Subject: Arm for mounting above presses

We build robot cells for press shops and die casters and sell them through regional dealers, who also service them. They keep asking for a six-axis industrial arm that stands on a shelf above the machines and reaches down past its edge, because the floor in front must stay free for die changes. We expect to sell 300 a year.

The arm must carry 220 kg, gripper included, and reach 3100 mm from its first axis to the centre of its wrist. The load's centre may lie 300 mm beyond the tool face. With the tool pointing straight down, the tool face must get 800 mm below the shelf's mounting surface, 1800 mm out from the first axis. Machines stand on both sides, so the first axis has to turn 180° each way. We need 80°/s on the three main axes, 110°/s on the three wrist axes, and a repeatability of ±0.2 mm.

The shelf offers 850 by 700 mm for the foot, and M20 bolts. Dealers' cranes limit the arm to 1400 kg. Grippers fit ISO 9409-1-160-6-M10. Our floor cabinet supplies 400 V three-phase drives and plugs in at the foot. The gripper needs air at 8 bar and a signal lead, ending within 700 mm of the tool face.

The shops run from 5 to 45 °C, with oil mist, scale and die spray. If the first axis ever runs into its end of travel at full speed and load, a fitter must be able to put it right on the shelf with small spare parts. The wrist must come off without drawing out the harness.

Dealers can sell this arm at about €60,000, so it should cost us no more than €30,000 to build.

## Design

## What 220 kg at full stretch asks

The load weighs 220 × 9.81 = 2160 N. With its centre 300 mm off the tool face it loads axes 1 to 5 harder than the payload alone suggests. The hard cases are the arm stretched level for axes 2 and 3, the wrist bent square for axes 4 and 5, and an overrun of axis 1 at full speed.

## Getting past the edge of the shelf

The shoulder sits 735 mm ahead of axis 1 and 600 mm up, so the arm swings down in front of the plate. The upper arm is 1075 mm. The forearm is 1270 mm long and offset by 230 mm, so the reach is 735 + 1075 + √(1270² + 230²) = 3100 mm. With the upper arm level and the forearm plumb, the tool face hangs 1270 + 255 − 600 = 925 mm below the shelf, 2040 mm out.

The usual floor layout puts the shoulder about 350 mm ahead. The upper arm would then be 385 mm longer, and everything beyond it, about 530 kg with the load, would add 530 × 9.81 × 0.385 = 2.0 kN m to axis 2. It would also swing down on to the plate. The long turret costs iron, but near axis 1.

## Holding up the shoulder

Stretched and loaded at the tool face, the arm asks an estimated 11.5 kN m of axis 2. The load's 300 mm offset adds 0.65. The reducer is rated at 7.0 kN m, and the motor gives 35 N m × 236 × 0.85 = 7.0. Something must carry the rest.

A coil spring would have to store about 30 kN × 0.38 m = 11 kJ. At 200 J per kg of spring steel that is over 55 kg of wire, before its housing. A hydropneumatic cylinder is lighter, and its pull can be set by pressure. With a 70 mm bore and a 45 mm rod it has 2258 mm² on the rod side. At 135 bar that gives 30.5 kN, and on a lever of 196 mm, 6.0 kN m. The motor is left with an estimated 6.7 kN m at the worst angle.

A fast move at 45 °C may raise the oil to an estimated 377 bar. The barrel is weakest where its bore widens to 76 mm under an outside of 95: 37.7 × (47.5² + 38²) / (47.5² − 38²) = 172 MPa, in S355; its fatigue is still to be worked out. The accumulator is rated at 450 bar. The cylinder's stroke spans both dead centres, so the piston never strikes.

## Six axes from two sizes of motor

The cost aim decides this: three axes have the same large motor and three the same small one, so six motors need two sets of parts. Bought cycloidal reducers carry the joints on their own bearings.

- Axis 1 carries no weight torque, only acceleration. With its centre 300 mm out the load has 220 × 3.66² = 2950 kg m², and the arm about 2300. The peak of 12.25 kN m brings them to full speed in about 0.75 s.
- Axis 3 is limited by its reducer to 4.9 kN m. The load's centre with forearm and tool level asks 2160 × 1.825 = 3.9, and the arm's own weight about 1.6. That is too much, and the check returns to it.
- Axes 4 and 5 see 2160 × 0.555 = 1.20 kN m, plus a little for the wrist. Each gives 1.28, so there is hardly anything in hand, and the wrist's own moment must be worked out before release.
- Axis 6 gives 0.77 kN m, enough for a load centre 350 mm to the side.

Reducer 4 also carries the forearm's tilt, about 4.4 kN m, so it runs on roller bearings rated for 6.0.

Axes 1 and 4 are hollow, with their motors beside them, because the cables must pass through. A coaxial motor would block that way. Axes 2 and 3 have solid reducers with coaxial motors, which need no extra gears. A coaxial motor on axis 5 would stand 248 mm out from the fork, just where the arm reaches into a die. It lies across the fork's root instead and drives by a toothed belt, which pulls 635 N at peak. A sliding plate sets the tension.

The gears of axis 1 have 0.18 mm of play at a radius of 144 mm. The 64:1 reducer behind them cuts that to about 0.07 mm at the tool.

## Iron castings, but an aluminium forearm

Base, turret, upper arm, elbow housing and wrist housing are ductile iron. The forearm is A356, heat treated, because its weight counts at axes 2 and 3 and against the crane limit. Near its root the tube has a radius of 114 mm and a wall of 8. The static moment of about 4 kN m gives 4 × 10⁶ / (π × 110² × 8) = 13 MPa, so iron would buy nothing there.

At 300 a year, sand casting suits these shapes: patterns are affordable, and cores form the rooms for gears and cables. Welded boxes would need many fitted plates and stress relief before boring. The outsides are drafted from the parting, and seats carry 3 mm of stock. Heavy spots such as the ears of the stop need chills in the mould.

The motor boxes and the base's hood are laser-cut, folded sheet; the wrist's covers are cast in A356. Gears are hobbed, case hardened and ground. Flanges, pins and most cylinder parts are turned.

The foot is 750 by 609 mm, to spread its eight M20 bolts. The stretched arm tips with about 18 kN m. Turned to one side, it is held by the four bolts on the other, which lie at least 0.51 m from the edge it tips over, so each takes about 9 kN.

## A full turn each way, and an end to it

A fixed block would stop the turret's dog several degrees short of 180°, because both have width. So the block slides 44 mm along a shaft, and then meets a steel tube just past 181°. The tube's section is π × 48.5 × 2.5 = 381 mm². It yields at about 90 kN, while the drive's peak pushes with 12.25 / 0.313 = 39 kN. In an overrun it folds up by 63 mm and takes about 90 × 0.063 = 5.7 kJ. The stretched arm carries about 8, and a drive that still pushes adds 2.5. Friction is unlikely to take the rest, so tubes and trough must be made longer. Shaft, block and tubes lift out of the base after four screws.

Axis 2 has a polyurethane buffer at each end, axis 3 only where the forearm folds in. The other end of axis 3 and axes 4 to 6 are limited by the controller alone.

## Cables, air and the removable wrist

The harness plugs in at the rear of the base and rises through a tube with a 92 mm bore. A clamp on each side of axis 1 grips every lead, so the twist stays between them and off the plugs. A conduit carries the slack for axes 2 and 3. An air hose and a signal lead run along to outlets on the forearm, 573 mm from the tool face.

The leads of motor 6 part at a connector under the wrist's near cover. Their plugs are small enough to pass through the hollow trunnion, so the wrist leaves the fork with its own leads on. The wrist's covers lie on rubber gaskets, against mist and spray.

## Order of assembly

The motors are built first, on the bench. The stop goes into the base, and the turret, with reducer 1 and its motor, on top. The upper arm follows with reducer 2. The balancer is built whole, lowered into its forks and pinned. Elbow, forearm and wrist go on as one unit. Then the harness is drawn in, plugged and clamped, and the covers close. A gauge in reamed seats sets each axis's zero.

## Check against the brief

The changes called for are not yet in the model: it still has the 4.9 kN m reducer on axis 3, with the elbow housing and upper arm shaped for it, and it lacks longer tubes in the stop, baffles on the vents, the elbow's second buffer and stops on axes 4 and 5.

- Payload of 220 kg at 3100 mm: not shown until reducer 3 is changed. With the load at the tool face axis 3 needs about 3.3 + 1.6 = 4.9 kN m, its full rating, with nothing in hand.
- Load centre 300 mm out: missed when forearm and tool both lie near level. There the limit is about 180 kg. With the tool pointing down at full reach, axis 3 needs about 4.4 kN m, and 220 kg is allowed. Each arm comes with a load chart, which shows these limits as long as the arm has the present reducer 3. Before release, reducer 3 must give way to the 7.0 kN m type of axis 2, as the need is about 3.9 + 1.6 = 5.5, and the elbow housing and upper arm must be reshaped to take it. The balancer's filling, the load on motor 2 and the arm's mass must then be worked out again with the added weight. Axes 4 and 5 are open too.
- 800 mm down, 1800 mm out: met, 925 and 2040, and that very point with the upper arm 8° up and the forearm 18° further in.
- First axis 180° each way: met, the stop comes just past 181°.
- Speeds: met by gearing, at least 90°/s on the main axes and 125°/s on the wrist, for 80 and 110.
- Repeatability: to be tested.
- Foot: met, 750 by 609 mm on 850 by 700, with M20 bolts. The connector box reaches 364 mm further back, only 4 mm above the shelf's plane, so that room must be free, with more for the plugs. Foot and box together are 1115 mm long, so the buyer must be asked whether it is.
- Mass: not shown. The estimate of 1270 kg is 130 under the limit, without the larger reducer 3 and its castings; to be worked out again and weighed.
- Tool face, supply and plug-in cables: met for six M10 on 160 mm and for 400 V; whether the cabinet's plugs and encoder inputs match is a question to the buyer.
- Air and signal: met, 573 mm from the tool face; the air line is rated at 10 bar.
- Temperature: at 45 °C the balancer's pressure is within its ratings by estimate. At 5 °C it pulls about 5 % less, which takes motor 2 to its full rating at the worst angle. The new filling must leave it a margin, and the boxed motors' torque at 45 °C must be worked out.
- Mist, scale and spray: to be tested, above all in the motor boxes, which have open vents and need baffles there.
- Overrun repair: small parts, four screws, but missed by estimate until the tubes are longer; the energy taken is then to be tested.
- Wrist off without drawing the harness: met, plugs of 24 mm pass a bore of 50.
- Cost: not costed; to be priced against €30,000. Two motor sizes, bought reducers and sand castings serve it.

Other weak spots: axes 4 to 6 have no hard stops, and axis 3 has one at one end only. A controller fault could swing the loaded forearm past that open end, so before release the elbow needs a second buffer there, sized for full speed and load. Axes 4 and 5 need stops too, or an overrun could tear their leads. The upper arm's outer wall may hold shrinkage, so the first castings will be cut open before release.

design.py (build123d, millimetres) builds the pieces and their assembly, and ends with product, the parts list, where each made piece names the folder of its shop programs. Its other words: bodies: what moves as one, the first standing still; joins: how the copies of a body hold; joints: a tree, each at 0 in the pose drawn; stops: copies that meet at the end of a range; loops: pins that close a linkage; couples: gears, screws, belts and cables; cables: drawn only; order: each copy with the way it comes from, and how far; show: about six seconds of the product at work; stands: false if it is held, hung or bolted down; mounted: what a wall, door or bench holds; yearly: how many are made in a year; spec: the ratings, loads, sizes and flows of such a product; drives: what moves each axis; tools: tool points with their payload; unit: two parts of one bought reducer or screw. Part 1 of 5:

FILE: design.py
"""Shelf-mounted six-axis arm: 220 kg payload, 3100 mm reach, hydropneumatic balancer."""
import math
from collections import defaultdict, namedtuple
from functools import cache

from build123d import *


# ================================================================ kinds of machined feature
# "at" is the finished face, its normal toward the tool. The pieces, the screws and the programs all read these.
Facing = namedtuple("Facing", "name at d inner", defaults=(0,))  # a ring
Flat = namedtuple("Flat", "name at length width height", defaults=(3,))  # a rectangular pad
Bore = namedtuple("Bore", "name at d depth below cored", defaults=(0, True))  # below: diameter that is open under its floor
Holes = namedtuple("Holes", "name at spots d depth kind sunk", defaults=("drill", None))  # drill, tap or ream; sunk: counterbore (d, depth)
Flank = namedtuple("Flank", "name at path height")  # a wall that the side of an end mill cuts; at: the floor of that cut; path: the corners of the mill's centre
Keyway = namedtuple("Keyway", "name at length width depth")
Groove = namedtuple("Groove", "name at d width depth")  # for an O-ring, in a face
Underside = namedtuple("Underside", "name at size cutter")  # a square face that looks away from the tool, reached through a bore by a disc cutter
Backface = namedtuple("Backface", "name at d inner cutter")  # a ring behind a flange, reached round its edge by a disc cutter
Step = namedtuple("Step", "d length kind lead", defaults=("", 0))  # of a turned piece; kind: groove, relief (a rounded groove), thread (pitch 2), ground or drilled; lead: depth of a lead-in for a seal
Turned = namedtuple("Turned", "start outside inside", defaults=((),))  # steps along z from start
Tray = namedtuple("Tray", "length width t walls cuts")  # folded sheet; walls: {side: (height, from, to)}; cuts: (side, u, v, d) or (side, u, v, length, width)
Round = namedtuple("Round", "u v r")  # in an outline: a boss that the edge runs round, or a hollow if r is negative
Screw = namedtuple("Screw", "pitch head clear sink key")

STOCK = 3  # machining stock on castings
DRAFT, WALL_DRAFT = 2, 1  # of bosses and pockets, and of a casting's deep walls
FLANK_R = 10  # of the end mill
LEAD_IN, SEAL_LEAD = 0.6, 20  # a chamfer; the angle of a lead-in that a seal passes
RELIEF_R = 2
REAMING = 0.3
FINE_PITCH = 2
SCREWS = {3: Screw(0.5, 5.5, 3.4, 6.5, 2.5), 4: Screw(0.7, 7, 4.5, 8, 3), 5: Screw(0.8, 8.5, 5.5, 10, 4), 6: Screw(1, 10, 6.6, 11, 5),
          8: Screw(1.25, 13, 9, 15, 6), 10: Screw(1.5, 16, 11, 18, 8), 12: Screw(1.75, 18, 13.5, 20, 10), 16: Screw(2, 24, 17.5, 26, 14)}
PLUG_M, PORT_M = 9.73, 13.16  # Rp 1/8 for the taper plugs of the grease rooms; G 1/4 for the oil ports, which seal on a flat (ISO 1179)
PITCH = {m: s.pitch for m, s in SCREWS.items()} | {PLUG_M: 0.907, PORT_M: 1.337, 14: 1.5, 20: 1.5, 33: FINE_PITCH}  # M14 and M20 are fine, for sockets
DOWELS = {16: 12, 12: 10, 10: 8, 8: 6}  # a joint's screws: its dowel, which is twice as long as thick
# The dowels are diamond pins: the pilot alone centres a joint, and two lands that face along the screws' circle clock it
DOWEL_UNDER, DOWEL_LAND, DOWEL_FLANK, DOWEL_SUNK = 0.1, 0.2, 30, 0.5  # the head is so much under the shank; a land's width, in diameters; the flanks' angle; the shank ends so far inside its hole
DOWEL_PRESS = 0.002  # in diameters: the shank is p6 in its H7 hole, so that the lands stay as they are set
GLANDS = {2: (2.5, 1.6), 3: (4, 2.4)}  # an O-ring's cord: its groove's width and depth, which squeeze it by a fifth
BACKUP, BACKED_GLAND = 1.4, 5.5  # a back-up ring's width, and that of a groove for it and a cord of 3
GASKET, GASKET_SET = 1, 0.8  # as cut, and as tightened
WAYS = {"up": ((1, 0, 0), (0, 0, 1)), "down": ((1, 0, 0), (0, 0, -1)), "near": ((1, 0, 0), (0, -1, 0)),
        "far": ((1, 0, 0), (0, 1, 0)), "front": ((0, -1, 0), (-1, 0, 0)), "rear": ((0, 1, 0), (1, 0, 0))}


def on(way, x=0, y=0, z=0):
    """The plane through a point that faces up, down, near (-y), far, front (-x) or rear."""
    return Plane((x, y, z), *WAYS[way])


def level(z):
    return Plane.XY.offset(z)


def side(y):
    """Sketches in (x, z) at this y; they extrude toward the viewer."""
    return on("near", y=y)


def across(x):
    """Sketches in (y, z) at this x."""
    return on("rear", x)


def polar(r, angle):
    return r * math.cos(math.radians(angle)), r * math.sin(math.radians(angle))


def ring(circle, count, start=None):
    """Spots on a bolt circle; without a start they straddle the axes."""
    return [polar(circle / 2, (180 / count if start is None else start) + 360 * k / count) for k in range(count)]


def mirrored(spots):
    return [*spots, *((-u, *rest) for u, *rest in spots[::-1] if u)]


def clear(name, at, spots, m, depth, sunk=0):
    return Holes(name, at, spots, SCREWS[m].clear, depth, "drill", (SCREWS[m].sink, sunk) if sunk else None)


def tapped(name, at, spots, m, depth):
    return Holes(name, at, spots, m, depth, "tap")


def port(name, at, depth):
    """A thread through a wall, for a plug. Each grease room has an inlet and an outlet."""
    return tapped(name, at, [(0, 0)], PLUG_M, -depth)


def dowel_hole(name, at, spots, m):
    """Clocks a ring of screws: the dowel stands on the ring's circle, half a step before the first."""
    r, first, second = math.hypot(*spots[0]), *(math.degrees(math.atan2(v, u)) for u, v in spots[:2])
    return Holes(f"dowel of {name}", at, [polar(r, first - (second - first) / 2)], DOWELS[m], DOWELS[m], "ream")


def case_dowel(n, at):
    return dowel_hole(f"reducer {n}", at, REDUCERS[n].case_spots, REDUCERS[n].case_m)


def carrier_dowel(n, at):
    return dowel_hole(f"carrier {n}", at, REDUCERS[n].out_spots, REDUCERS[n].out_m)


def zero_mark(n, at):
    """A reamed seat on each side of an axis; the two prongs of the setting gauge go in only at that axis's zero"""
    return Holes(f"zero mark {n}", at, [(0, 0)], 6, 8, "ream")


# ================================================================ axes
SHOULDER_X, SHOULDER_Z = -735, 600
UPPER_ARM = 1075
ELBOW_OFFSET = 230
FOREARM = 1270
WRIST = 255
PAYLOAD = 220
SHELF = FOREARM + WRIST - SHOULDER_Z  # the mounting plane lies this high above the tool flange

# ================================================================ bought reducers
# z = 0 is the back of the case's flange and +z the output side. bearing: the section of its main bearings. through: the carrier is bolted from its back.
Reducer = namedtuple("Reducer", "name od body flange front back hub bore bearing case_m case_spots out_m out_spots through")
REDUCERS = {
    1: Reducer("hollow cycloidal reducer 476, 4900 N m, 64:1", 476, 416, 25, 69, 35, 340, 142, 17, 16, ring(450, 12, 0), 16, ring(290, 12), False),
    2: Reducer("cycloidal reducer 396, 7000 N m, 236:1", 396, 345, 30, 62, 68, 280, 54, 14, 12, ring(372, 16), 16, ring(226, 12), True),
    3: Reducer("cycloidal reducer 325, 4900 N m, 219:1", 325, 280, 26, 47, 60, 240, 54, 12, 12, ring(303, 16), 12, ring(212, 18) + ring(154, 6), False),
    4: Reducer("hollow cycloidal reducer 283 on roller bearings, 1400 N m, 6000 N m of tilt, 56:1", 283, 236, 34, 54, 20, 190, 78, 16, 10, ring(262, 16), 12, ring(156, 8), False),
    5: Reducer("sealed cycloidal reducer 204 with input shaft, 1300 N m, 105:1", 204, 172, 18, 68, 7, 136, 31, 7, 8, ring(188, 16), 10, ring(106, 12), True),
    6: Reducer("cycloidal reducer 216, 780 N m, 101:1", 216, 180, 18, 47, 30, 150, 32, 8, 8, ring(198, 16), 10, ring(124, 8), False)}
REDUCER_RATIO = {1: 64, 2: 236, 3: 219, 4: 56, 5: 105, 6: 101}
PILOT = 15  # length of a case's pilot
RECESS = 4  # depth of the recess that centres a carrier
FIT, SLIP = 0.07, 0.15  # a pilot is this much under its bore: in a turned or bored seat, and in one that is milled
CLOSE = 0.03  # and so much where it centres a mesh: the pilots of motors and reducers, h6 in H7
BOND = 0.06  # play of a bearing ring that is set in medium retaining compound, which lets go under a puller

# ================================================================ servo motors
# z = 0 is the flange's face and +z the shaft's end. Bearings and seal: bore, outside, width. Keys: width, height, length. O-ring: bore, cord.
# torque and amps: lasting, at a standstill; kw: lasting, at 3000 rpm. At 3640 rpm, the most that an axis asks, the windings make 300 V of the 400.
Motor = namedtuple("Motor", "name frame corner pilot rise bolts bolt_m shield tube stator stack coil length plate tie_m shaft reach end_m "
                            "front rear seal rotor key brake brake_key brake_m encoder socket o_ring torque hold kw amps")
LARGE = Motor("Large", 180, 26, 114.3, 4, 200, 12, 24, 178, 150, 150, 16, 212, 18, 6, 35, 70, 10,
              (40, 80, 18), (30, 62, 16), (40, 55, 7), (46, 92), (10, 8, 50), (28, 134, 48), (8, 7, 18), 6, (12, 56, 26), 30, (125, 3), 35, 72, 7, 25)
SMALL = Motor("Small", 110, 12, 80, 3, 130, 8, 18, 108, 88, 100, 11, 152, 14, 4, 19, 45, 6,
              (25, 52, 15), (20, 47, 14), (25, 40, 7), (30, 52), (6, 6, 28), (18, 78, 36), (6, 6, 18), 4, (10, 40, 22), 24, (83, 2), 9, 13, 2.4, 7)
SHOULDER_RISE = 5  # the shaft's shoulder before the flange
SPIGOT = 4  # of both shields, in the housing
CAP_WALL, CAP_END = 3.5, 5
CAP_M, SHIELD_GRIP = 4, 9  # the cap has screws of its own; those of the rear shield, which carries the brake, clamp this much steel
HUB_END, HUB_WEB = 9, 3  # the shaft ends this far inside its encoder, under the web of the hub
SIGNAL_SOCKET = (14, 12, 16, CAP_END)  # thread, diameter, reach and shank

# ================================================================ gears and belt
# relief: diameter and depth, in the floor of the bearing's bore; it clears the inner ring and the wheel's hub
Gears = namedtuple("Gears", "module wheel pinion face bearing relief tube seal hub circle m")
GEARS = {1: Gears(3, 96, 34, 28, (120, 150, 16), (142, 2), 100, (100, 120, 12), 172, 150, 8),
         4: Gears(2, 84, 28, 18, (65, 85, 10), (79, 1), 52, (52, 68, 8), 108, 92, 6)}
WHEEL_FLOAT = 0.4  # between the outer ring and that floor, so that the stack's tolerances cannot clamp the wheel
BACKLASH = 0.03  # modules, on each wheel; the flanks are ground to grade 6 after hardening, and drawn at that size
CENTRES = {n: g.module * (g.wheel + g.pinion) / 2 for n, g in GEARS.items()}
BELT_PITCH, BELT_TEETH, BELT_WIDTH, PULLEYS = 8, 112, 25, (45, 28)  # HTD 8M; it pulls 635 N at the peak of axis 5
BELT_BACK, BELT_CORD, TOOTH_R, TOOTH_IN = 2.2, 0.69, 2.5, 0.8  # over the pulley; and a tooth, whose centre lies so far inside
BELT_CENTRES, BELT_TRAVEL = 301.2, 4  # motor 5 slides this far each way, to tension the belt


def wheel_seat(n, at, cored):
    """The bore for the bearing of a centre drive's wheel."""
    g = GEARS[n]
    depth = g.bearing[2] + WHEEL_FLOAT
    return Bore("wheel bearing", at, g.bearing[1] + BOND, depth, cored), Facing("bearing relief", at.offset(-depth - g.relief[1]), g.relief[0], cored - 2 * STOCK)


# ================================================================ base
FOOT_FRONT, FOOT_REAR, FOOT_HALF, FOOT_CORNER, FOOT_TOP = -343, 408, 305, 80, 38
FOOT_RELIEF, RELIEF_HALF = 4, 198
BASE_GATE = (60, 20)  # where the runner is cut off the foot's front
BASE_TOP, BASE_CEILING, BASE_BOSS = 235, 200, 178
BELL = [(0, 20), (328, 20), (327, 36), (300, 42, 20), (291, 135, 400), (262, 231, 32), (0, 231)]
BELL_ROOM = [(0, -20), (284, -20), (282, 60), (274, 135, 300), (252, 206, 30), (0, 206)]
BELL_PAD_OUT = 272
BELL_PAD = [(-44, 236), (44, 236), (7, BELL_PAD_OUT + 1, 6), (-7, BELL_PAD_OUT + 1, 6)]  # in plan
TUNNEL_TOP, TUNNEL_END, TUNNEL_WALL, RIM_END, LIP_END = 205, 490, 14, 524, 560
TUNNEL = [(150, 172), (335, 198, 12), (382, 221, 12), (RIM_END, 221)]
TUNNEL_ARCH = 50  # the radius of the tunnel's upper corners inside, from the bell to the stop's trough
BOX_END, BOX_HALF, BOX_T, PANEL_X = 772, 218, 2, 738
PANEL_FROM, PANEL_T, PANEL_Z = 494, 3, (75, 140)  # the panel's side walls reach into the tunnel, and are screwed to it at these heights
# The rim is milled for the hood, and three pads inside it for the panel; each sheet has this play a side
SHEET_PLAY, PANEL_SEAT, PANEL_SEAT_Z, PANEL_PAD_Z, LIP_HALF = 0.5, 200, 20, (58, 158), 180
RIM_HALF, RIM_TOP, RIM_CHAMFER = BOX_HALF - BOX_T - SHEET_PLAY, TUNNEL_TOP - BOX_T, 9
RIM_PATH = [(RIM_HALF + FLANK_R, -FLANK_R), (RIM_HALF + FLANK_R, RIM_TOP + FLANK_R - RIM_CHAMFER), (RIM_HALF + FLANK_R - RIM_CHAMFER, RIM_TOP + FLANK_R)]  # half of it
# The stop of axis 1: the turret's dog pushes a block along a shaft, until it meets a steel tube just past 181 degrees either way.
# The tube bears the drive's peak of 40 kN twice over. In an overrun it folds up by 63, and with the block's friction takes the 7.2 kJ of the loaded arm at full speed.
# Shaft, block, tubes and both ends lift out of a trough in the base as one unit, after four screws; the ears back the ends
STOP_X, STOP_Z, STOP_TOOTH, STOP_WIDTH, STOP_TRAVEL = (301, 339), (222, 279), 30, 52, 44
STOP_FLOOR, STOP_SHAFT, CRUSH_TUBE, STOP_END_T = 186, 45, (51, 2.5, 88), 20  # the tube's diameter, wall and length
STOP_BODY, STOP_END = (316, 396, STOP_FLOOR + 0.5, 251), (318, 378, 420, 212, 250)  # x and z; an end has a low foot behind its eye
STOP_HALF = STOP_WIDTH / 2 + STOP_TRAVEL + CRUSH_TUBE[2] + STOP_END_T
STOP_TROUGH, TROUGH_T = (304, 434), 20
STOP_EAR = [(423, TUNNEL_TOP), (408, 248, 10), (324, 248, 6), (323, TUNNEL_TOP)]
STOP_AXIS, STOP_SCREWS_X = on("far", 348, 0, 222), (389, 409)
HATCH_HALF, HATCH_TOP, HATCH_Y, HATCH_Z, HATCH_T = 150, 192, 304, 118, 3
ANCHORS = [(x, s * y) for x, y in ((-295, 205), (-240, 258), (280, 258), (352, 252)) for s in (1, -1)]  # for M20
TUBE_CIRCLE = {1: 128, 4: 72}
HOOD_X, HOOD_Z = 506, (42, 172)
TRAY_X = 544
TRAY_SPOTS = [(TRAY_X, y) for y in (-150, 150)]
HATCH_SPOTS = mirrored([(134, 56), (134, -56)])
FOOT_DOWELS = [(240, 215), (240, -215)]  # for two pins of 16 in the shelf
# Two split clamps grip every lead of the harness in a rubber insert, one on the panel's floor and one over the tube of axis 1. The twist stays in the 870 between them
HARNESS_D, HARNESS_CLAMP, HARNESS_SPOTS = 70, (108, 30, 43), [(-44, 0), (44, 0)]  # a half's length, width and height
RISER_Z = PANEL_SEAT_Z + PANEL_T + HARNESS_CLAMP[2]
INSERT_SQUEEZE, INSERT_COLLAR = 3, (78, 3)  # on its diameter; the collar on each side of the clamp
BASE_CUTS = {f.name: f for f in (
    Flat("front feet", on("down", (FOOT_FRONT - RELIEF_HALF) / 2), -FOOT_FRONT - RELIEF_HALF + 20, 2 * FOOT_HALF + 20),
    Flat("rear feet", on("down", (FOOT_REAR + RELIEF_HALF) / 2), FOOT_REAR - RELIEF_HALF + 20, 2 * FOOT_HALF + 20),
    Flank("gate", on("down", z=BASE_GATE[1] + FOOT_RELIEF + 2), [(FOOT_FRONT + 1.5 - FLANK_R, s * (BASE_GATE[0] / 2 + 4)) for s in (-1, 1)], BASE_GATE[1] + FOOT_RELIEF + 2),
    Facing("ceiling", on("down", z=BASE_CEILING), 2 * BASE_BOSS + 6, 90),
    Facing("top", on("up", z=BASE_TOP), 2 * BASE_BOSS + 26, 90),
    Bore("carrier recess", on("up", z=BASE_TOP), REDUCERS[1].hub, RECESS, 90, False),
    Bore("tube seat", on("down", z=BASE_CEILING), GEARS[1].tube + 4, BASE_TOP + STOCK - BASE_CEILING, 200),
    clear("carrier screws", on("up", z=BASE_TOP - RECESS), REDUCERS[1].out_spots, REDUCERS[1].out_m, BASE_TOP - RECESS - BASE_CEILING),
    Holes("anchor holes", on("up", z=FOOT_TOP), ANCHORS, 24, FOOT_TOP, "drill", (42, 2)),
    tapped("tube screws", on("down", z=BASE_CEILING), ring(TUBE_CIRCLE[1], 4), 6, 14),
    tapped("earth screw", on("down", 0, -100, BASE_CEILING), [(0, 0)], 6, 14),
    Holes("foot dowels", on("down"), FOOT_DOWELS, 16, 20, "ream"),
    carrier_dowel(1, on("up", z=BASE_TOP - RECESS)), zero_mark(1, on("far", 0, BELL_PAD_OUT, 218)),
    Flat("stop floor", on("up", sum(STOP_TROUGH) / 2, 0, STOP_FLOOR), STOP_TROUGH[1] - STOP_TROUGH[0] - 2 * STOCK, 2 * STOP_HALF - 8),
    *(Flank(f"{name} ear", level(STOP_FLOOR), [(x, s * (STOP_HALF + SLIP - FLANK_R)) for x in (STOP_END[0] - 1, STOP_END[2] + 1)], STOP_EAR[1][1] - STOP_FLOOR) for name, s in (("near", -1), ("far", 1))),
    tapped("stop screws", level(STOP_FLOOR), [(x, s * (STOP_HALF - STOP_END_T / 2)) for x in STOP_SCREWS_X for s in (1, -1)], 12, -TROUGH_T),
    Flank("rim", across(TUNNEL_END), mirrored(RIM_PATH), RIM_END - TUNNEL_END),
    Flank("lip", across(TUNNEL_END), [(s * LIP_HALF, PANEL_SEAT_Z + FLANK_R) for s in (-1, 1)], LIP_END - TUNNEL_END),
    *(Flank(f"{name} pad", across(TUNNEL_END), [(s * (PANEL_SEAT - FLANK_R), z) for z in PANEL_PAD_Z], RIM_END - TUNNEL_END) for name, s in (("near", -1), ("far", 1))),
    tapped("tray screws", level(PANEL_SEAT_Z), TRAY_SPOTS, 6, FOOT_RELIEF - PANEL_SEAT_Z),
    tapped("tray clamp", on("up", TRAY_X, 0, PANEL_SEAT_Z), [(v, u) for u, v in HARNESS_SPOTS], 8, FOOT_RELIEF - PANEL_SEAT_Z),
    tapped("hood screws, top", on("up", HOOD_X, 0, TUNNEL_TOP - BOX_T), [(0, -120), (0, 120)], 6, BOX_T - TUNNEL_WALL),
    tapped("hood screws, near", on("near", HOOD_X, BOX_T - BOX_HALF), [(0, z) for z in HOOD_Z], 6, BOX_T - TUNNEL_WALL),
    tapped("hood screws, far", on("far", HOOD_X, BOX_HALF - BOX_T), [(0, -z) for z in HOOD_Z], 6, BOX_T - TUNNEL_WALL),
    tapped("panel screws, near", on("near", HOOD_X, -RIM_HALF), [(0, z) for z in PANEL_Z], 6, PANEL_SEAT - RIM_HALF),
    tapped("panel screws, far", on("far", HOOD_X, RIM_HALF), [(0, -z) for z in PANEL_Z], 6, PANEL_SEAT - RIM_HALF),
    tapped("hatch screws", on("far", 0, HATCH_Y, HATCH_Z), HATCH_SPOTS, 6, 14))}

# ================================================================ balancer
PIVOT_X, PIVOT_Z, LEVER = 300, 681, 197
BALANCER_Y, FORK_HALF, FORK_GAP, LUG_R = -203, 77, 53, 62
FORK_NEAR, FORK_FAR = BALANCER_Y - FORK_HALF, BALANCER_Y + FORK_HALF
PIN_SPAN = math.hypot(PIVOT_X - SHOULDER_X, SHOULDER_Z + LEVER - PIVOT_Z)
SLANT = math.degrees(math.asin((SHOULDER_Z + LEVER - PIVOT_Z) / PIN_SPAN))
PIN_SEAT, PIN_PLAY, CAP_D, CAP_T, CAP_SEAT = 65, 0.2, 96, 10, 60  # a pin is shut in between cap and nut, whose floors lie so far from its middle
PIN_LENGTH = 2 * PIN_SEAT - PIN_PLAY
EYE_BEARING = (40, 68, 38)  # sealed, with two rows of rollers and a groove for grease
EYE_PRESS = 0.04  # its seat is P7
EYE_R, EYE_WIDTH, EYE_NECK, EYE_REACH, STUD, STUD_LENGTH = 54, 44, (64, 54), 84, 33, 34
LOCK_RING_TO, BARREL_D, BARREL_FROM, BARREL_TO, HEAD_TO, END_FLANGE = 102, 95, 112, 617, 668, 8
CYLINDER_BORE, ROD_D, CYLINDER_THREAD, PISTON_AT = 70, 45, 80, 386  # the stroke spans both dead centres, so the piston never strikes
GALLERY = (76, 15)  # the bore is wider where the head's O-ring sits
ROD_LAND, ROD_NECK, ROD_FLATS = 36, (41, 30), (36, 22)  # the land carries the O-ring that seals the piston's thread; the collar covers neck and spanner flats
COLLAR, LOCK_SCREW = [Step(98, 45), Step(72, 41)], 30
VESSEL_D, VESSEL_RISE, VESSEL_FROM, VESSEL_TO = 100, 110, 105, 425
VESSEL_WALL, VESSEL_END = 6, 12
SADDLES, SADDLE_T, SADDLE_HALF, SADDLE_SPOTS = (190, 323), 8, 38, [(55, -29), (55, 29)]
PORT_AT, PIPE_D, PIPE_WALL, PIPE_BEND, PIPE_SLEEVE = 630, 12, 2.5, 24, (16, 62)
PORT_FACE, PORT_SPOT, PORT_THREAD, PORT_THROAT = 46, 22, 12, 7  # a port's flat, from the axis; its diameter; the thread's depth; the hole under it
PORT_SEAL, PORT_GROOVE, PORT_COLLAR = (13.2, 16.5, 1.5), (18.2, 1.2), (20, 2)  # the soft ring of a stud (ISO 1179-2), its groove
PIPES = {"Upper": (-15, 133), "Lower": (20, 95)}  # lean from upright, height over the cylinder's axis at the accumulator
PIPE_JOG = (18, 62, 32)  # the lower pipe starts this much higher, and steps down so far back, over this length
GAUGE_LEAN, FILLER_LEAN = 75, 115
FITTING_LENGTH, FITTING_GRIP = 18, 10

# ================================================================ turret
TURRET_Z, DECK, MOTOR_1_Z, GEAR_ROOF = 300, 412, 430, 394
MOTOR_1_ANGLE = 5 * 360 / GEARS[1].pinion
MOTOR_1_X, MOTOR_1_Y = polar(CENTRES[1], MOTOR_1_ANGLE)
TURRET_WALL, WALL_FOOT = 22, 20  # of nose and bowl; the radius in which the bowl's far wall runs into the shelf of motor 1
BOWL_R = 250
BOWL = [(0, TURRET_Z), (238, TURRET_Z), (BOWL_R, 400, 300), (BOWL_R, 760), (0, 760)]
BOWL_SIDE = [(-300, 200), (300, 200), (300, 489), (-300, 664)]
BOWL_ROOM = [(0, DECK), (BOWL_R - TURRET_WALL, DECK, 14), (BOWL_R - TURRET_WALL, 800), (0, 800)]
HEAD_R, HEAD_NEAR, HEAD_FAR, HEAD_WALL = 204, -40, 72, 22
NOSE_PLAN = [(-800, -34), (-480, -38, 900), (-300, -75, 240), (-170, -172), (-160, 184), (-300, 110, 260), (-480, 70, 900), (-800, 66)]
NOSE_ROOM = [*NOSE_PLAN[:3], (-150, -187), (-130, 200), *NOSE_PLAN[5:]]  # inside, its flanks run on until they meet the bowl's room
DECK_FRONT = -212  # the deck runs straight into those flanks here, and leaves no wedge beside the gear room
NOSE_SIDE = [Round(SHOULDER_X, SHOULDER_Z, HEAD_R - 4), (-408, 391, 260), (-222, 280), (270, 280), (270, 505)]
BOWL_NOTCH = [(-231, 800), (-231, 499, 36), (-100, 509, 300), (20, 537), (120, 466), (400, 466), (400, 800)]
HORN_FOOT = 375
HORN_SIDE = [Round(PIVOT_X, PIVOT_Z, LUG_R + 2), (57, 567, 420), (-110, 513, 200), (-200, 502), (-200, HORN_FOOT - 2), (284, HORN_FOOT - 2, 30), (290, 490, 400)]
HORN_PLAN = [(-150, -186), (0, FORK_NEAR, 160), (380, FORK_NEAR), (380, FORK_FAR), (-150, FORK_FAR)]
HORN_HOLE, HORN_WEB = (121, 501, 114), 34  # the far cheek reaches this far ahead of the hole
HORN_FRONT = HORN_HOLE[0] - HORN_HOLE[2] / 2 - HORN_WEB
HORN_TOE = 60  # the radius in which that cheek's front edge runs into the deck
HORN_ROOM = [(-150, -166), (10, BALANCER_Y - FORK_GAP, 140), (400, BALANCER_Y - FORK_GAP), (400, BALANCER_Y + FORK_GAP), (HORN_FRONT, BALANCER_Y + FORK_GAP), (HORN_FRONT, -100), (-150, -100)]
HORN_PADS = [(234, 601, 32), (203, 480, 42)]  # x, z, distance of the two M8 holes
CLAMP_BOSS = (-76, -270, 459)
LIFT_PADS = [(-136, 332, 274, 61, 16), (5, 324, 258, 50, 10), (146, 332, 274, 61, 16)]  # x, z, half width, distance and size of the holes
LIFT_PAD, LIFT_ROOT = (98, 40), 120
BOX_1 = (-29, 271, 58, 264, 436, 785)
BOX_2 = (-135, 135, HEAD_FAR + 4, 422, -185, 125)  # from the shoulder axis
BOX_SHEET, LUG_T, LUG_HIGH, LUG_WIDE = 1.5, 14, 34, 90
STOP_LUG = [(104, -180), (127, -262, 4), (158, -256, 8), (186, -190)]  # from the shoulder axis
STOP_LEAN = math.degrees(math.atan2(STOP_LUG[1][0] - STOP_LUG[0][0], STOP_LUG[0][1] - STOP_LUG[1][1]))
# A buffer of axis 2 is 24 of polyurethane on a steel plate of 6, which its screws clamp; it gives 17 before anything hard meets. The lower one sits in a step behind the lug's nose.
BUFFER_2, BUFFER_2_SPOTS, BUFFER_2_STEP, STOP_LUG_Y = (56, 44, 30), [(-15, 0), (15, 0)], 12, (-40, 20)
STOP_FACE = Plane(on("front", SHOULDER_X + STOP_LUG[0][0], sum(STOP_LUG_Y) / 2, SHOULDER_Z + STOP_LUG[0][1]).location * Rot(STOP_LEAN, 0, 0) * Pos(0, -60, -BUFFER_2_STEP))
UPRIGHT_LUG, UPRIGHT_LUG_Y = [(107, -190), *STOP_LUG[1:3], (176, -210), (137, -163)], -94  # the lug's nose, for the arm's second buffer
BUFFER_SINK = {5: 12, 6: 24, 12: 13}  # of the screw heads in buffers and connector
DOG_R, DOG_ARC, DOG_WIDTH = 257, 44, 32  # the dog of axis 1: its foot is an arc under the turret's front
DOG_FINGER = [(243, 33), (272, 33, 10), (300, 22, 20), (326, 16, 3)]  # half of it: distance from the axis, half width
DOG_Z, DOG_SPOTS = (258, STOP_Z[1]), [polar(DOG_R, 180 + a) for a in (-20, -10, 10, 20)]
DOG_PINS, DOG_PIN, DOG_PIN_LENGTH = [polar(DOG_R, 180 + a) for a in (-15, 15)], 16, 32  # hardened, and shut in between two blind holes; they take the blow off the screws
DOG_PAD, DOG_PAD_T = [(-200, 105), (-250, 105), (-275, 56)], 30  # half of it
HANGER_TOP, HANGER, HANGER_T = 518, (-206, 56, -96), 3  # the dark plate in the bowl, which carries the upper harness clamp: its top; x from, x to, y from
HARNESS_Z, PILLAR, PILLAR_SPOTS = 453, 90, [(-180, -70), (-85, -70)]  # of that clamp; the plate stands on two pillars
PILLAR_FOOT = HANGER_TOP - HANGER_T - PILLAR
TURRET_OUTLET = (44, -470, 490)  # in the far wall, for the cables of motor 2
PAIR = [(-36, 0), (36, 0)]
MOTOR_1_SEAT, MOTOR_2_SEAT = on("up", MOTOR_1_X, MOTOR_1_Y, MOTOR_1_Z), on("far", SHOULDER_X, HEAD_FAR, SHOULDER_Z)
REDUCER_1_SEAT, REDUCER_2_SEAT = on("down", z=TURRET_Z), on("near", SHOULDER_X, HEAD_NEAR, SHOULDER_Z)
TURRET_CUTS = {f.name: f for f in (
    Facing("seat of reducer 1", REDUCER_1_SEAT, REDUCERS[1].od + 8, REDUCERS[1].body - 12),
    Flat("dog seat", on("down", 5 - DOG_R, 0, TURRET_Z), 76, 250),
    Bore("pilot of reducer 1", REDUCER_1_SEAT, REDUCERS[1].body, PILOT + 2, REDUCERS[1].body - 20),
    Facing("bearing boss", on("down", z=GEAR_ROOF), 186, 126),
    *wheel_seat(1, on("down", z=GEAR_ROOF), 100),
    tapped("screws of reducer 1", REDUCER_1_SEAT, REDUCERS[1].case_spots, REDUCERS[1].case_m, 24),
    tapped("dog screws", REDUCER_1_SEAT, DOG_SPOTS, 12, 22),
    Holes("dog pins", REDUCER_1_SEAT, DOG_PINS, DOG_PIN, 20, "ream"),
    tapped("pillars", level(PILLAR_FOOT), PILLAR_SPOTS, 8, 14),
    case_dowel(1, REDUCER_1_SEAT), case_dowel(2, REDUCER_2_SEAT),
    zero_mark(1, on("far", 0, LIFT_PADS[1][2] + STOCK, LIFT_PADS[1][1])), zero_mark(2, on("down", SHOULDER_X, -24, SHOULDER_Z - HEAD_R)),
    Flat("seat of motor 1", MOTOR_1_SEAT, LARGE.frame + 12, LARGE.frame + 12),
    Facing("seal boss", on("up", z=MOTOR_1_Z), 168, 100),
    Bore("tube seal", on("up", z=MOTOR_1_Z), GEARS[1].seal[1], GEARS[1].seal[2], 100),
    Bore("pilot of motor 1", MOTOR_1_SEAT, LARGE.pilot, 24, 200),
    tapped("screws of motor 1", MOTOR_1_SEAT, ring(LARGE.bolts, 4), LARGE.bolt_m, 20),
    Facing("seat of reducer 2", REDUCER_2_SEAT, 2 * HEAD_R + 6, REDUCERS[2].body - 12),
    Bore("pilot of reducer 2", REDUCER_2_SEAT, REDUCERS[2].body, PILOT + 2, REDUCERS[2].body - 20),
    Facing("horn, near face", on("near", PIVOT_X, FORK_NEAR, PIVOT_Z), CAP_D + 14, 50),
    Bore("horn, near bore", on("near", PIVOT_X, FORK_NEAR, PIVOT_Z), CAP_SEAT, FORK_HALF - FORK_GAP, 100),
    *(Flat(f"near pad {k + 1}", on("near", x, -y, z), LIFT_PAD[0] + 12, LIFT_PAD[1] + 8) for k, (x, z, y, _, _) in enumerate(LIFT_PADS)),
    *(tapped(f"near pad {k + 1}, holes", on("near", x, -y, z), mirrored([(gap / 2, 0)]), m, 1.5 * m) for k, (x, z, y, gap, m) in enumerate(LIFT_PADS)),
    *(tapped(f"horn pad {k + 1}", on("near", x, FORK_NEAR - 5, z), [(0, -gap / 2), (0, gap / 2)], 8, 14) for k, (x, z, gap) in enumerate(HORN_PADS)),
    tapped("clamp boss", on("near", *CLAMP_BOSS), [(0, 0)], 8, 14),
    Facing("seat of motor 2", MOTOR_2_SEAT, 238, 100),
    Bore("pilot of motor 2", MOTOR_2_SEAT, LARGE.pilot, HEAD_WALL, 200),
    tapped("screws of motor 2", MOTOR_2_SEAT, ring(LARGE.bolts, 4), LARGE.bolt_m, -HEAD_WALL),
    clear("screws of reducer 2", MOTOR_2_SEAT, REDUCERS[2].case_spots, REDUCERS[2].case_m, HEAD_FAR - HEAD_NEAR, 16),
    Facing("horn, far face", on("far", PIVOT_X, FORK_FAR, PIVOT_Z), CAP_D + 14, 50),
    Bore("horn, far bore", on("far", PIVOT_X, FORK_FAR, PIVOT_Z), CAP_SEAT, FORK_HALF - FORK_GAP, 100),
    *(tapped(f"far pad {k + 1}, holes", on("far", x, y + STOCK, z), mirrored([(gap / 2, 0)]), m, 1.5 * m) for k, (x, z, y, gap, m) in enumerate(LIFT_PADS)),
    tapped("box 1, front", on("front", BOX_1[0] + BOX_SHEET, 130, BOX_1[4] + 16), PAIR, 6, -LUG_T),
    tapped("box 1, rear", on("rear", BOX_1[1] - BOX_SHEET, 130, BOX_1[4] + 16), PAIR, 6, -LUG_T),
    tapped("box 2, front", on("front", SHOULDER_X + BOX_2[0] + BOX_SHEET, BOX_2[2] + 16, SHOULDER_Z), [(0, -36), (0, 36)], 6, -LUG_T),
    tapped("box 2, rear", on("rear", SHOULDER_X + BOX_2[1] - BOX_SHEET, BOX_2[2] + 16, SHOULDER_Z), [(0, -36), (0, 36)], 6, -LUG_T),
    tapped("buffer screws", STOP_FACE, BUFFER_2_SPOTS, 6, 12),
    port("grease 1, inlet", Plane(Rot(0, 0, -15) * on("rear", 242, 0, 335).location), 44),
    port("grease 1, outlet", on("up", -120, 90, DECK), DECK - GEAR_ROOF - 4),
    *(port(f"grease 2, {name}", on(way, SHOULDER_X, 22, SHOULDER_Z + s * HEAD_R), 42) for name, way, s in (("inlet", "down", -1), ("outlet", "up", 1))))}

# ================================================================ upper arm, from the shoulder axis
HUB_R, HUB_Y, BOSS_R, BOSS_Y, ARM_OUT, ARM_WALL = 207, -98, 161, -203, -368, 13
WAIST = (-660, 131, 3000)
SCOOP = (-183, -55, 86)
ARM_SIDE = [Round(-UPPER_ARM, 0, BOSS_R), (WAIST[0], -WAIST[1], WAIST[2]), Round(0, 0, HUB_R), WAIST]
ARM_SKIN = [*ARM_SIDE[:3], (44, -204), (-10, -170), Round(SCOOP[0], SCOOP[1], -SCOOP[2]), Round(0, LEVER, LUG_R), (-176, 185, 200), WAIST]
ARM_PLAN = [(-1260, BOSS_Y + 2), (-1260, -317), (-850, ARM_OUT, 1200), (-275, ARM_OUT, 120), (-66, FORK_NEAR, 40), (230, FORK_NEAR), (230, HUB_Y - 2),
            (-215, HUB_Y - 2, 160), (-520, BOSS_Y + 2, 900)]
SCOOP_FLOOR = [(-276, HUB_Y - 2), (-276, -186), (-196, -270), (-100, -152, 200), (230, -146), (230, HUB_Y - 2)]
LIP_SLOPE = [(-250, ARM_OUT - 4), (-46, -194), (0, -190), (34, -130), (90, -130), (90, ARM_OUT - 4)]
CREASES = [(-1280, 58), (-900, 55), (-520, 58), (-140, 86)]  # x, half height of the flat between the two facets
FACET = 0.4
ARM_ROOM_END = -915  # the cored room
FORK_POCKET_SIDE, FORK_POCKET_PLAN = [(-230, 38), (-94, 104, 10), (-94, 202, 10), (-176, 167), (-230, 160)], [(-240, -140), (-240, -330), (-90, -270), (-90, -140)]
ELBOW_RECESS, RECESS_FLOOR = [(-UPPER_ARM, 0, 147), (-965, 0, 86)], -240
ARM_PADS, ARM_PAD_Y, ARM_PAD_GAP = (-675, -400), -376, 51
ARM_BOSSES, ARM_BOSS_Y = [(-795, 111), (-345, 126)], -358
ARM_PARTING, TOP_PAD, TOP_SCREW_AT, LIP_BOSS = -260, (-475, 158), (-920, 152), (-118, -262, -174)
TOP_SCREW = on("up", TOP_SCREW_AT[0], ARM_PARTING, TOP_SCREW_AT[1])
ARM_DOG, ARM_DOG_Y = [(-174.2, -156.7), (-220, -72, 10), (-282, -112, 10), (-262, -170, 8), (-212.4, -181.7)], 18  # meets the turret's buffer squarely, 2 degrees past the range
# The second dog lies behind the rod's collar; its buffer meets the turret's lug 2 degrees past upright
UPRIGHT_TURN, UPRIGHT_DOG_Y = Rot(0, -42, 0), (-50, -140)
UPRIGHT_DOG, UPRIGHT_ROOT = [(212, BUFFER_2[2]), (272, BUFFER_2[2]), (272, 68, 8), (212, 80)], [(176, BUFFER_2[2]), (230, BUFFER_2[2]), (230, 74), (160, 104)]
UPRIGHT_FACE = Plane(UPRIGHT_TURN * on("down", 243, UPRIGHT_DOG_Y[0] - BUFFER_2[1] / 2, BUFFER_2[2]).location)
BRACKET_PAD, BRACKET_SPOTS = (-24, -197, -185), [(-11, 0), (11, 0)]
RECESS_BOSS, RECESS_GAP = (-928, -268, 0), 64
ELBOW_SEAT = on("far", -UPPER_ARM, BOSS_Y)
ARM_CUTS = {f.name: f for f in (
    Facing("hub", on("far", 0, HUB_Y), 2 * HUB_R - 100, 200),
    Bore("recess of carrier 2", on("far", 0, HUB_Y), REDUCERS[2].hub, RECESS, 150, False),
    tapped("screws of carrier 2", on("far", 0, HUB_Y - RECESS), REDUCERS[2].out_spots, REDUCERS[2].out_m, 27),
    Bore("lug, cap recess", on("far", 0, HUB_Y, LEVER), CAP_D + 6, HUB_Y - FORK_FAR, 50),
    Bore("lug, far bore", on("far", 0, FORK_FAR, LEVER), CAP_SEAT, FORK_HALF - FORK_GAP, 100),
    Facing("elbow boss", ELBOW_SEAT, 276, 180),
    Bore("recess of carrier 3", ELBOW_SEAT, REDUCERS[3].hub, RECESS, 110, False),
    clear("screws of carrier 3", ELBOW_SEAT.offset(-RECESS), REDUCERS[3].out_spots, REDUCERS[3].out_m, BOSS_Y - RECESS - RECESS_FLOOR),
    Facing("screw seats", on("near", -UPPER_ARM, RECESS_FLOOR), 242),
    Facing("lug, near face", on("near", 0, FORK_NEAR, LEVER), CAP_D + 14, 50),
    Bore("lug, near bore", on("near", 0, FORK_NEAR, LEVER), CAP_SEAT, FORK_HALF - FORK_GAP, 100),
    *(Flat(f"pad {k + 1}", on("near", x, ARM_PAD_Y), 46, ARM_PAD_GAP + 46) for k, x in enumerate(ARM_PADS)),
    tapped("pad holes", on("near", y=ARM_PAD_Y), [(x, s * ARM_PAD_GAP / 2) for x in ARM_PADS for s in (1, -1)], 8, 12),
    tapped("bosses", on("near", y=ARM_BOSS_Y), [(x, s * z) for x, z in ARM_BOSSES for s in (1, -1)], 8, 12),
    tapped("bracket screws", on("near", *BRACKET_PAD), BRACKET_SPOTS, 8, 14),
    tapped("clamp boss", on("near", *RECESS_BOSS), [(0, k * RECESS_GAP / 2) for k in (-1, 0, 1)], 8, 14), tapped("lip boss", on("near", *LIP_BOSS), [(0, 0)], 6, 10),
    Flank("gate", side(ARM_PARTING + 26), [(1 - UPPER_ARM - BOSS_R - FLANK_R, z) for z in (-24, 24)], 90),  # where the runner is cut off
    tapped("earth screw", on("near", 45 - UPPER_ARM, RECESS_FLOOR, -22), [(0, 0)], 6, 14),
    carrier_dowel(2, on("far", 0, HUB_Y - RECESS)), carrier_dowel(3, ELBOW_SEAT.offset(-RECESS)),
    zero_mark(2, on("down", 0, HUB_Y - 20, 2 - HUB_R)), zero_mark(3, on("up", -UPPER_ARM, BOSS_Y - 20, BOSS_R)),
    tapped("buffer screws", UPRIGHT_FACE, BUFFER_2_SPOTS, 6, 12), tapped("top screw", TOP_SCREW, [(0, 0)], 8, 14),
    tapped("plugged spare hole", on("near", 160, -149), [(0, 0)], PLUG_M, 14))}

# ================================================================ elbow housing, from the elbow axis
DRUM_R, DRUM_NEAR, DRUM_FAR, DRUM_WALL = 174, -160, -60, 20
GEARBOX_R, GEARBOX_Z, MOTOR_4_Z, ROOF_4, CHEEK_T = 157, -277, -200, -222, 36
ELBOW_SIDE = [Round(0, 0, DRUM_R - 0.5), (-301, -27, 600), (-391, -172, 90), (-391, GEARBOX_Z + 6), (-73, GEARBOX_Z + 6), (-13, -199, 150)]
GUSSET_X = (-135, 100)
GUSSET_Y, GUSSET_TOE = (-118, -64), 8  # the gusset's two faces, and the radius in which its far side runs into the gearbox
WINDOWS = [[(-238, -18, 14), (-316, -108, 10), (-318, -148, 8), (-250, -146, 14), (-216, -40, 14)], [(-177, -28, 7), (-203, -102, 8), (-152, -98, 7)]]
ELBOW_POCKET = (-118, -240, 56)
PINION_POCKET = 64  # deep, for the end screw of pinion 4; it runs out into the reducer's pilot, short of the O-ring
BUFFER_3_SEAT = Plane(on("near", -111, BOSS_Y + 7, -174).location * Rot(0, 0, -33))  # its boss ends behind the arm's inner face, so only the buffer can meet the arm
BUFFER_3, BUFFER_3_SPOTS, BUFFER_3_PAD = (48, 32, 44), [(-12, 0), (12, 0)], (56, 42)
CHEEK_HOLES = [(-192, -160, 41, 10), (-192, -160, 0, 10), (-233, -160, 0, 10), (-209, -158, -106, 6), (-209, -158, -146, 6),
               (-157, -146, -215, 10), (-277, -158, -262, 8), (-247, -158, -262, 8)]  # x, y, z, thread
CHEEK_PADS = [(233, -208), (203, -245), (157, -245)]  # angle about the forearm, z
CLAMP_PAD, CLAMP_LEAN, CLAMP_RIB = (-205, -246, -244), 80, (-226, -145, -242, 14, 52, 50)  # the rib beside the pad: x, y, z of its root; thickness, length, height
BOX_3 = (-306, 100, DRUM_FAR + 4, 316, MOTOR_4_Z + 4, 127)
MOTOR_3_SEAT, MOTOR_4_SEAT = on("far", y=DRUM_FAR), on("up", -ELBOW_OFFSET, CENTRES[4], MOTOR_4_Z)
REDUCER_3_SEAT, REDUCER_4_SEAT = on("near", y=DRUM_NEAR), on("down", -ELBOW_OFFSET, 0, GEARBOX_Z)

CHEEK_PAD_SEATS = [Plane(Pos(-ELBOW_OFFSET, 0, z) * Rot(0, 0, a) * on("rear", GEARBOX_R + 5).location) for a, z in CHEEK_PADS]
ELBOW_CUTS = {f.name: f for f in (
    Facing("seat of reducer 3", REDUCER_3_SEAT, 2 * DRUM_R - 10, REDUCERS[3].body - 12),
    Bore("pilot of reducer 3", REDUCER_3_SEAT, REDUCERS[3].body, PILOT + 2, REDUCERS[3].body - 20),
    tapped("screws of reducer 3", REDUCER_3_SEAT, REDUCERS[3].case_spots, REDUCERS[3].case_m, 22),
    tapped("buffer screws", BUFFER_3_SEAT, BUFFER_3_SPOTS, 12, 24),
    *(tapped(f"cheek hole {k + 1}", on("near", *at), [(0, 0)], m, 1.5 * m) for k, (*at, m) in enumerate(CHEEK_HOLES)),
    tapped("clamp pad", on("near", *CLAMP_PAD), [(0, 0)], 8, 14),
    Facing("seat of motor 3", MOTOR_3_SEAT, 238, 100),
    Bore("pilot of motor 3", MOTOR_3_SEAT, LARGE.pilot, DRUM_WALL, 200),
    tapped("screws of motor 3", MOTOR_3_SEAT, ring(LARGE.bolts, 4), LARGE.bolt_m, -DRUM_WALL),
    Facing("seat of reducer 4", REDUCER_4_SEAT, REDUCERS[4].od + 14, REDUCERS[4].body - 12),
    Bore("pilot of reducer 4", REDUCER_4_SEAT, REDUCERS[4].body, PILOT + 2, REDUCERS[4].body - 20),
    Facing("bearing boss", on("down", -ELBOW_OFFSET, 0, ROOF_4), 112, 56),
    *wheel_seat(4, on("down", -ELBOW_OFFSET, 0, ROOF_4), 50),
    tapped("screws of reducer 4", REDUCER_4_SEAT, REDUCERS[4].case_spots, REDUCERS[4].case_m, 19),
    Flat("seat of motor 4", MOTOR_4_SEAT, SMALL.frame + 8, SMALL.frame + 8),
    Facing("seal boss", on("up", -ELBOW_OFFSET, 0, MOTOR_4_Z), 98, 50),
    Bore("tube seal", on("up", -ELBOW_OFFSET, 0, MOTOR_4_Z), GEARS[4].seal[1], GEARS[4].seal[2], 50),
    Bore("pilot of motor 4", MOTOR_4_SEAT, SMALL.pilot, 16, 200),
    tapped("screws of motor 4", MOTOR_4_SEAT, ring(SMALL.bolts, 4), SMALL.bolt_m, MOTOR_4_Z - ROOF_4),  # the inner two run through the roof
    case_dowel(3, REDUCER_3_SEAT), case_dowel(4, REDUCER_4_SEAT),
    zero_mark(3, on("up", 0, DRUM_NEAR + 16, DRUM_R)), zero_mark(4, on("front", -ELBOW_OFFSET - GEARBOX_R, 0, GEARBOX_Z + 16)),  # the gauge of axis 4 forks over the zeroing pin
    *(tapped(f"cheek pad {k + 1}", at, [(0, -20), (0, 20)], 8, 12) for k, at in enumerate(CHEEK_PAD_SEATS)),
    tapped("box, front", on("front", BOX_3[0] + BOX_SHEET, CENTRES[4], BOX_3[4] + 18), PAIR, 6, -LUG_T + 2),
    tapped("box, top", on("up", 0, BOX_3[2] + 18, BOX_3[5] - BOX_SHEET), [(-18, 0), (18, 0)], 6, BOX_SHEET - 8),
    port("grease 3, inlet", on("rear", DRUM_R, -122), 44), port("grease 3, outlet", on("up", 0, -122, DRUM_R), 44),
    port("grease 4, inlet", Plane(Pos(-ELBOW_OFFSET, 0, -245) * Rot(0, 0, 45) * on("rear", GEARBOX_R).location), 49),
    port("grease 4, outlet", on("up", -ELBOW_OFFSET + 74, 0, MOTOR_4_Z - 2), 16))}

# ================================================================ forearm, from the wrist centre
ROLL_Z = FOREARM + GEARBOX_Z - REDUCERS[4].front  # the output face of reducer 4
ROLL_FLANGE_D, ROLL_FLANGE_T, ROOT_T, ROOT_SPOTS, ROOT_PILOT = 280, 18, 16, ring(254, 16), 190
WASHER_10 = (10.5, 20, 2)  # hardened, on a machined seat: 180 MPa under a screw's 40 kN
ROOT_Z = ROLL_Z - ROLL_FLANGE_T
TUBE_ROOT, TUBE_WAIST, TUBE_WALL = (114, ROOT_Z - ROOT_T), (101, 460), 8  # radius, z
TUBE_FLARE = [(430, 100.5, 103, 0), (408, 100, 111, 3), (386, 99.5, 130, 11), (330, 99, 134, 11)]  # z, half length, half width, y of its middle
FORK_Y, SLOT_Y, SLOT_TOP = (-128, 160), (-100, 112), 218
SLOT, SLOT_REACH = [(SLOT_Y[0], -200), (SLOT_Y[1], -200), (SLOT_Y[1], 165, 40), (70, SLOT_TOP, 30), (SLOT_Y[0], SLOT_TOP, 30)], 130
FORK_BOSS, DRAFT_STOCK = (78, -88, 390, 22), 4.6  # x, y, z and diameter of the bosses on the fork's shoulders; the flange's stock at the parting
CHEEK_R, CHEEK_TOP, CHEEK_CORNER, CHEEK_HALF = (108, 121), 398, 72, 103
MOTOR_5_Y, MOTOR_5_ROOM, BELT_FLOOR = 128, (172, 130, 35), 138
MOTOR_PLATE, PLATE_T, PLATE_SPOTS, WASHER_8 = (164, 118, 30), 12, mirrored([(70, 20), (70, -20)]), (8.4, 16, 1.6)
LEDGE_X, LEDGE, LEDGE_T = PLATE_SPOTS[0][0], (24, 60), 16  # the plate lies on two of them
REDUCER_5_Y, TRUNNION_FLANGE, TRUNNION_SEAT, TRUNNION_SPOTS = 126, (112, 8), 70, ring(94, 4)
REDUCER_5_BOSS = 8  # inside the cheek, for two diameters of thread
# The leads of motor 6 part at a feed-through with round plugs on both sides, which are small enough to pass sleeve, trunnion and the tube of axis 4
CABLE_WAY_Y, JUNCTION, JUNCTION_SPOTS = FORK_Y[0] + 12, (98, 32, 34), [(-42, 0), (42, 0)]
JUNCTION_SEAT, JUNCTION_X, JUNCTION_HIGH = on("near", 0, CABLE_WAY_Y, 188), (22, -20), 20  # where its power and its encoder sockets lie
# The leads come down the open throat and out over motor 5. There, behind the near cover, a split frame is closed round them and screwed on; it takes the twist of axis 4 off the plugs
THROAT_D, HOLDER_SEAT, HOLDER, HOLDER_SPOTS, HOLDER_WINDOW = 152, on("near", 0, -90, 368), (116, 20, 16), [(-50, 0), (50, 0)], (78, 13)
HOLDER_SINK = 8  # of its screw heads
HELD = {"power 5": (-28, 9), "encoder 6": (-12, 6), "encoder 5": (0, 6), "power 6": (11, 9), "air": (22, 8), "signal": (33, 6)}  # x, diameter
OUTLETS = {name: on("rear", CHEEK_HALF + 8, y, 318) for name, y in (("air", -66), ("signal", -98))}  # for the user's gripper
TUBE_PADS, TUBE_PAD_X = (488, 712), -117
COVER_HIGH, COVER_WALL, COVER_RIM, COVER_SEAT = 29, 4, 18, 8
COVER_SCREW_STEP, COVER_SCREW_IN = 83, 10


def cover_spots(r):
    """Fifteen screws, evenly in from the edge of a cheek whose round end has the radius r."""
    straight = CHEEK_TOP - CHEEK_CORNER
    flank = [(r - COVER_SCREW_IN + (CHEEK_HALF - r) * min(k * COVER_SCREW_STEP / straight, 1), k * COVER_SCREW_STEP) for k in range(5)]
    return mirrored([polar(r - COVER_SCREW_IN, -45), *flank, (40, CHEEK_TOP - COVER_SCREW_IN - 1)]) + [(0, COVER_SCREW_IN - r)]


NEAR_CHEEK, FAR_CHEEK = on("near", y=FORK_Y[0]), Plane((0, FORK_Y[1], 0), (-1, 0, 0), (0, 1, 0))
MOTOR_5_SEAT = on("near", 0, MOTOR_5_Y, BELT_CENTRES)
FOREARM_CUTS = {f.name: f for f in (
    Facing("root", on("up", z=ROOT_Z), ROLL_FLANGE_D + 6, ROOT_PILOT - 12),
    Bore("root pilot", on("up", z=ROOT_Z), ROOT_PILOT, ROOT_T, 300),
    clear("root screws", on("up", z=ROOT_Z), ROOT_SPOTS, 10, ROOT_T),
    Backface("washer seats", on("up", z=ROOT_Z - ROOT_T), ROLL_FLANGE_D + 6, 2 * TUBE_ROOT[0] + 5, 80),
    dowel_hole("root", on("up", z=ROOT_Z), ROOT_SPOTS, 10)._replace(depth=-ROOT_T),
    Flat("near cheek", on("near", 0, FORK_Y[0], (CHEEK_TOP - CHEEK_R[0]) / 2), 2 * CHEEK_R[0] + 10, CHEEK_TOP + CHEEK_R[0] + 6),
    Bore("trunnion flange", NEAR_CHEEK, TRUNNION_FLANGE[0] + 2, TRUNNION_FLANGE[1], 56),
    Bore("trunnion seat", NEAR_CHEEK.offset(-TRUNNION_FLANGE[1]), TRUNNION_SEAT, SLOT_Y[0] - FORK_Y[0] - TRUNNION_FLANGE[1], 100),
    tapped("trunnion screws", NEAR_CHEEK.offset(-TRUNNION_FLANGE[1]), TRUNNION_SPOTS, 6, FORK_Y[0] + TRUNNION_FLANGE[1] - SLOT_Y[0]),
    tapped("near cover screws", NEAR_CHEEK, cover_spots(CHEEK_R[0]), 5, 12),
    Flat("far cheek", on("far", 0, FORK_Y[1], (CHEEK_TOP - CHEEK_R[1]) / 2), 2 * CHEEK_R[1] + 10, CHEEK_TOP + CHEEK_R[1] + 6),
    Bore("flange of reducer 5", FAR_CHEEK, REDUCERS[5].od + 2, FORK_Y[1] - REDUCER_5_Y, REDUCERS[5].body - 12),
    Bore("pilot of reducer 5", on("far", y=REDUCER_5_Y), REDUCERS[5].body, REDUCER_5_Y - SLOT_Y[1] + REDUCER_5_BOSS, 300),
    tapped("screws of reducer 5", on("far", y=REDUCER_5_Y), REDUCERS[5].case_spots, REDUCERS[5].case_m, SLOT_Y[1] - REDUCER_5_BOSS - REDUCER_5_Y),
    case_dowel(5, on("far", y=REDUCER_5_Y)), zero_mark(5, on("front", 2 - CHEEK_R[1], SLOT_Y[1] + 10)),
    *(Flat(f"{name} ledge", on("far", s * LEDGE_X, MOTOR_5_Y, BELT_CENTRES), LEDGE[0] + 4, LEDGE[1] + 20) for name, s in (("front", -1), ("rear", 1))),
    tapped("plate screws", on("far", 0, MOTOR_5_Y, BELT_CENTRES), PLATE_SPOTS, 8, -LEDGE_T),
    tapped("far cover screws", FAR_CHEEK, cover_spots(CHEEK_R[1]), 5, 12),
    tapped("tube pads", on("front", TUBE_PAD_X), [(y, z) for z in TUBE_PADS for y in (-15, 15)], 8, 12),
    tapped("shoulder bosses", on("near", 0, *FORK_BOSS[1:3]), mirrored([(FORK_BOSS[0], 0)]), 8, 12),
    tapped("junction screws", JUNCTION_SEAT, JUNCTION_SPOTS, 5, 10), tapped("holder screws", HOLDER_SEAT, HOLDER_SPOTS, 5, 10),
    *(tapped(f"outlet for {name}", at, [(0, 0)], 14, MOTOR_5_ROOM[0] / 2 - at.origin.X) for name, at in OUTLETS.items()))}
PLATE_CUTS = [Bore("pilot of motor 5", level(PLATE_T), SMALL.pilot, PLATE_T, 200), tapped("screws of motor 5", level(PLATE_T), ring(SMALL.bolts, 4), SMALL.bolt_m, -PLATE_T),
              *(Keyway(f"slot {k + 1}", on("up", u, v, PLATE_T), 10 + 2 * BELT_TRAVEL, 10, PLATE_T + 1) for k, (u, v) in enumerate(PLATE_SPOTS))]

# ================================================================ wrist housing and tool flange, from the wrist centre
CARRIER_5_Y = REDUCER_5_Y + REDUCERS[5].flange - REDUCERS[5].front
FLANGE_D, FLANGE_T, FLANGE_NECK = 200, 20, (166, 8)  # ISO 9409-1-160-6-M10
FLANGE_CIRCLE, FLANGE_PILOT, FLANGE_DOWEL = 160, (100, 8), 10
REDUCER_6_Z = FLANGE_T + RECESS + REDUCERS[6].front - WRIST
MOTOR_6_Z, MOTOR_6_WALL, TAIL_Z, TAIL_CAP = -126, 16, 140, 28
HOUSING_SIDE = [(68, -146), (68, -92, 30), (97, -52, 30), (97, TAIL_Z + STOCK)]  # half of it
HOUSING_FRONT = [(-68, -146), (68, -146), (68, TAIL_Z + STOCK), (-92, TAIL_Z + STOCK), (-92, -52, 30), (-68, -92, 30)]
HOUSING_WALL, HOUSING_CORNER, HOUSING_ROOM_CORNER = 8, 16, 10
HOUSING_DRAFT, HOUSING_CREST = 1.5, 1.5  # of the box's sides, and how far they stand out at the parting
TAIL_CORNER, TAIL_RIM, TAIL_WALL = 30, 18, 5  # the corners fill out under the cap, for its screws
BARREL_6 = [(0, -138), (66, -138), (98, -148), (111, -160, 6), (111, REDUCER_6_Z - STOCK), (0, REDUCER_6_Z - STOCK)]
DISC_R, TRUNNION_BOSS, WRIST_BEARING, RIB_T, RIBS_X = 108, (54, -97), (60, 85, 13), 10, (-60, 0, 60)
TAIL_SPOTS = mirrored([(85, -80), (85, 56)])
WRIST_FLOAT, BEARING_RELIEF = 1, (74, 2.5)  # the bearing's inner ring may slide this far on the trunnion: reducer 5 alone locates the wrist
SLEEVE_SEAT, SLEEVE_BORE = (52, 6), 42
MOTOR_6_SEAT, REDUCER_6_SEAT = on("up", z=MOTOR_6_Z), on("down", z=REDUCER_6_Z)
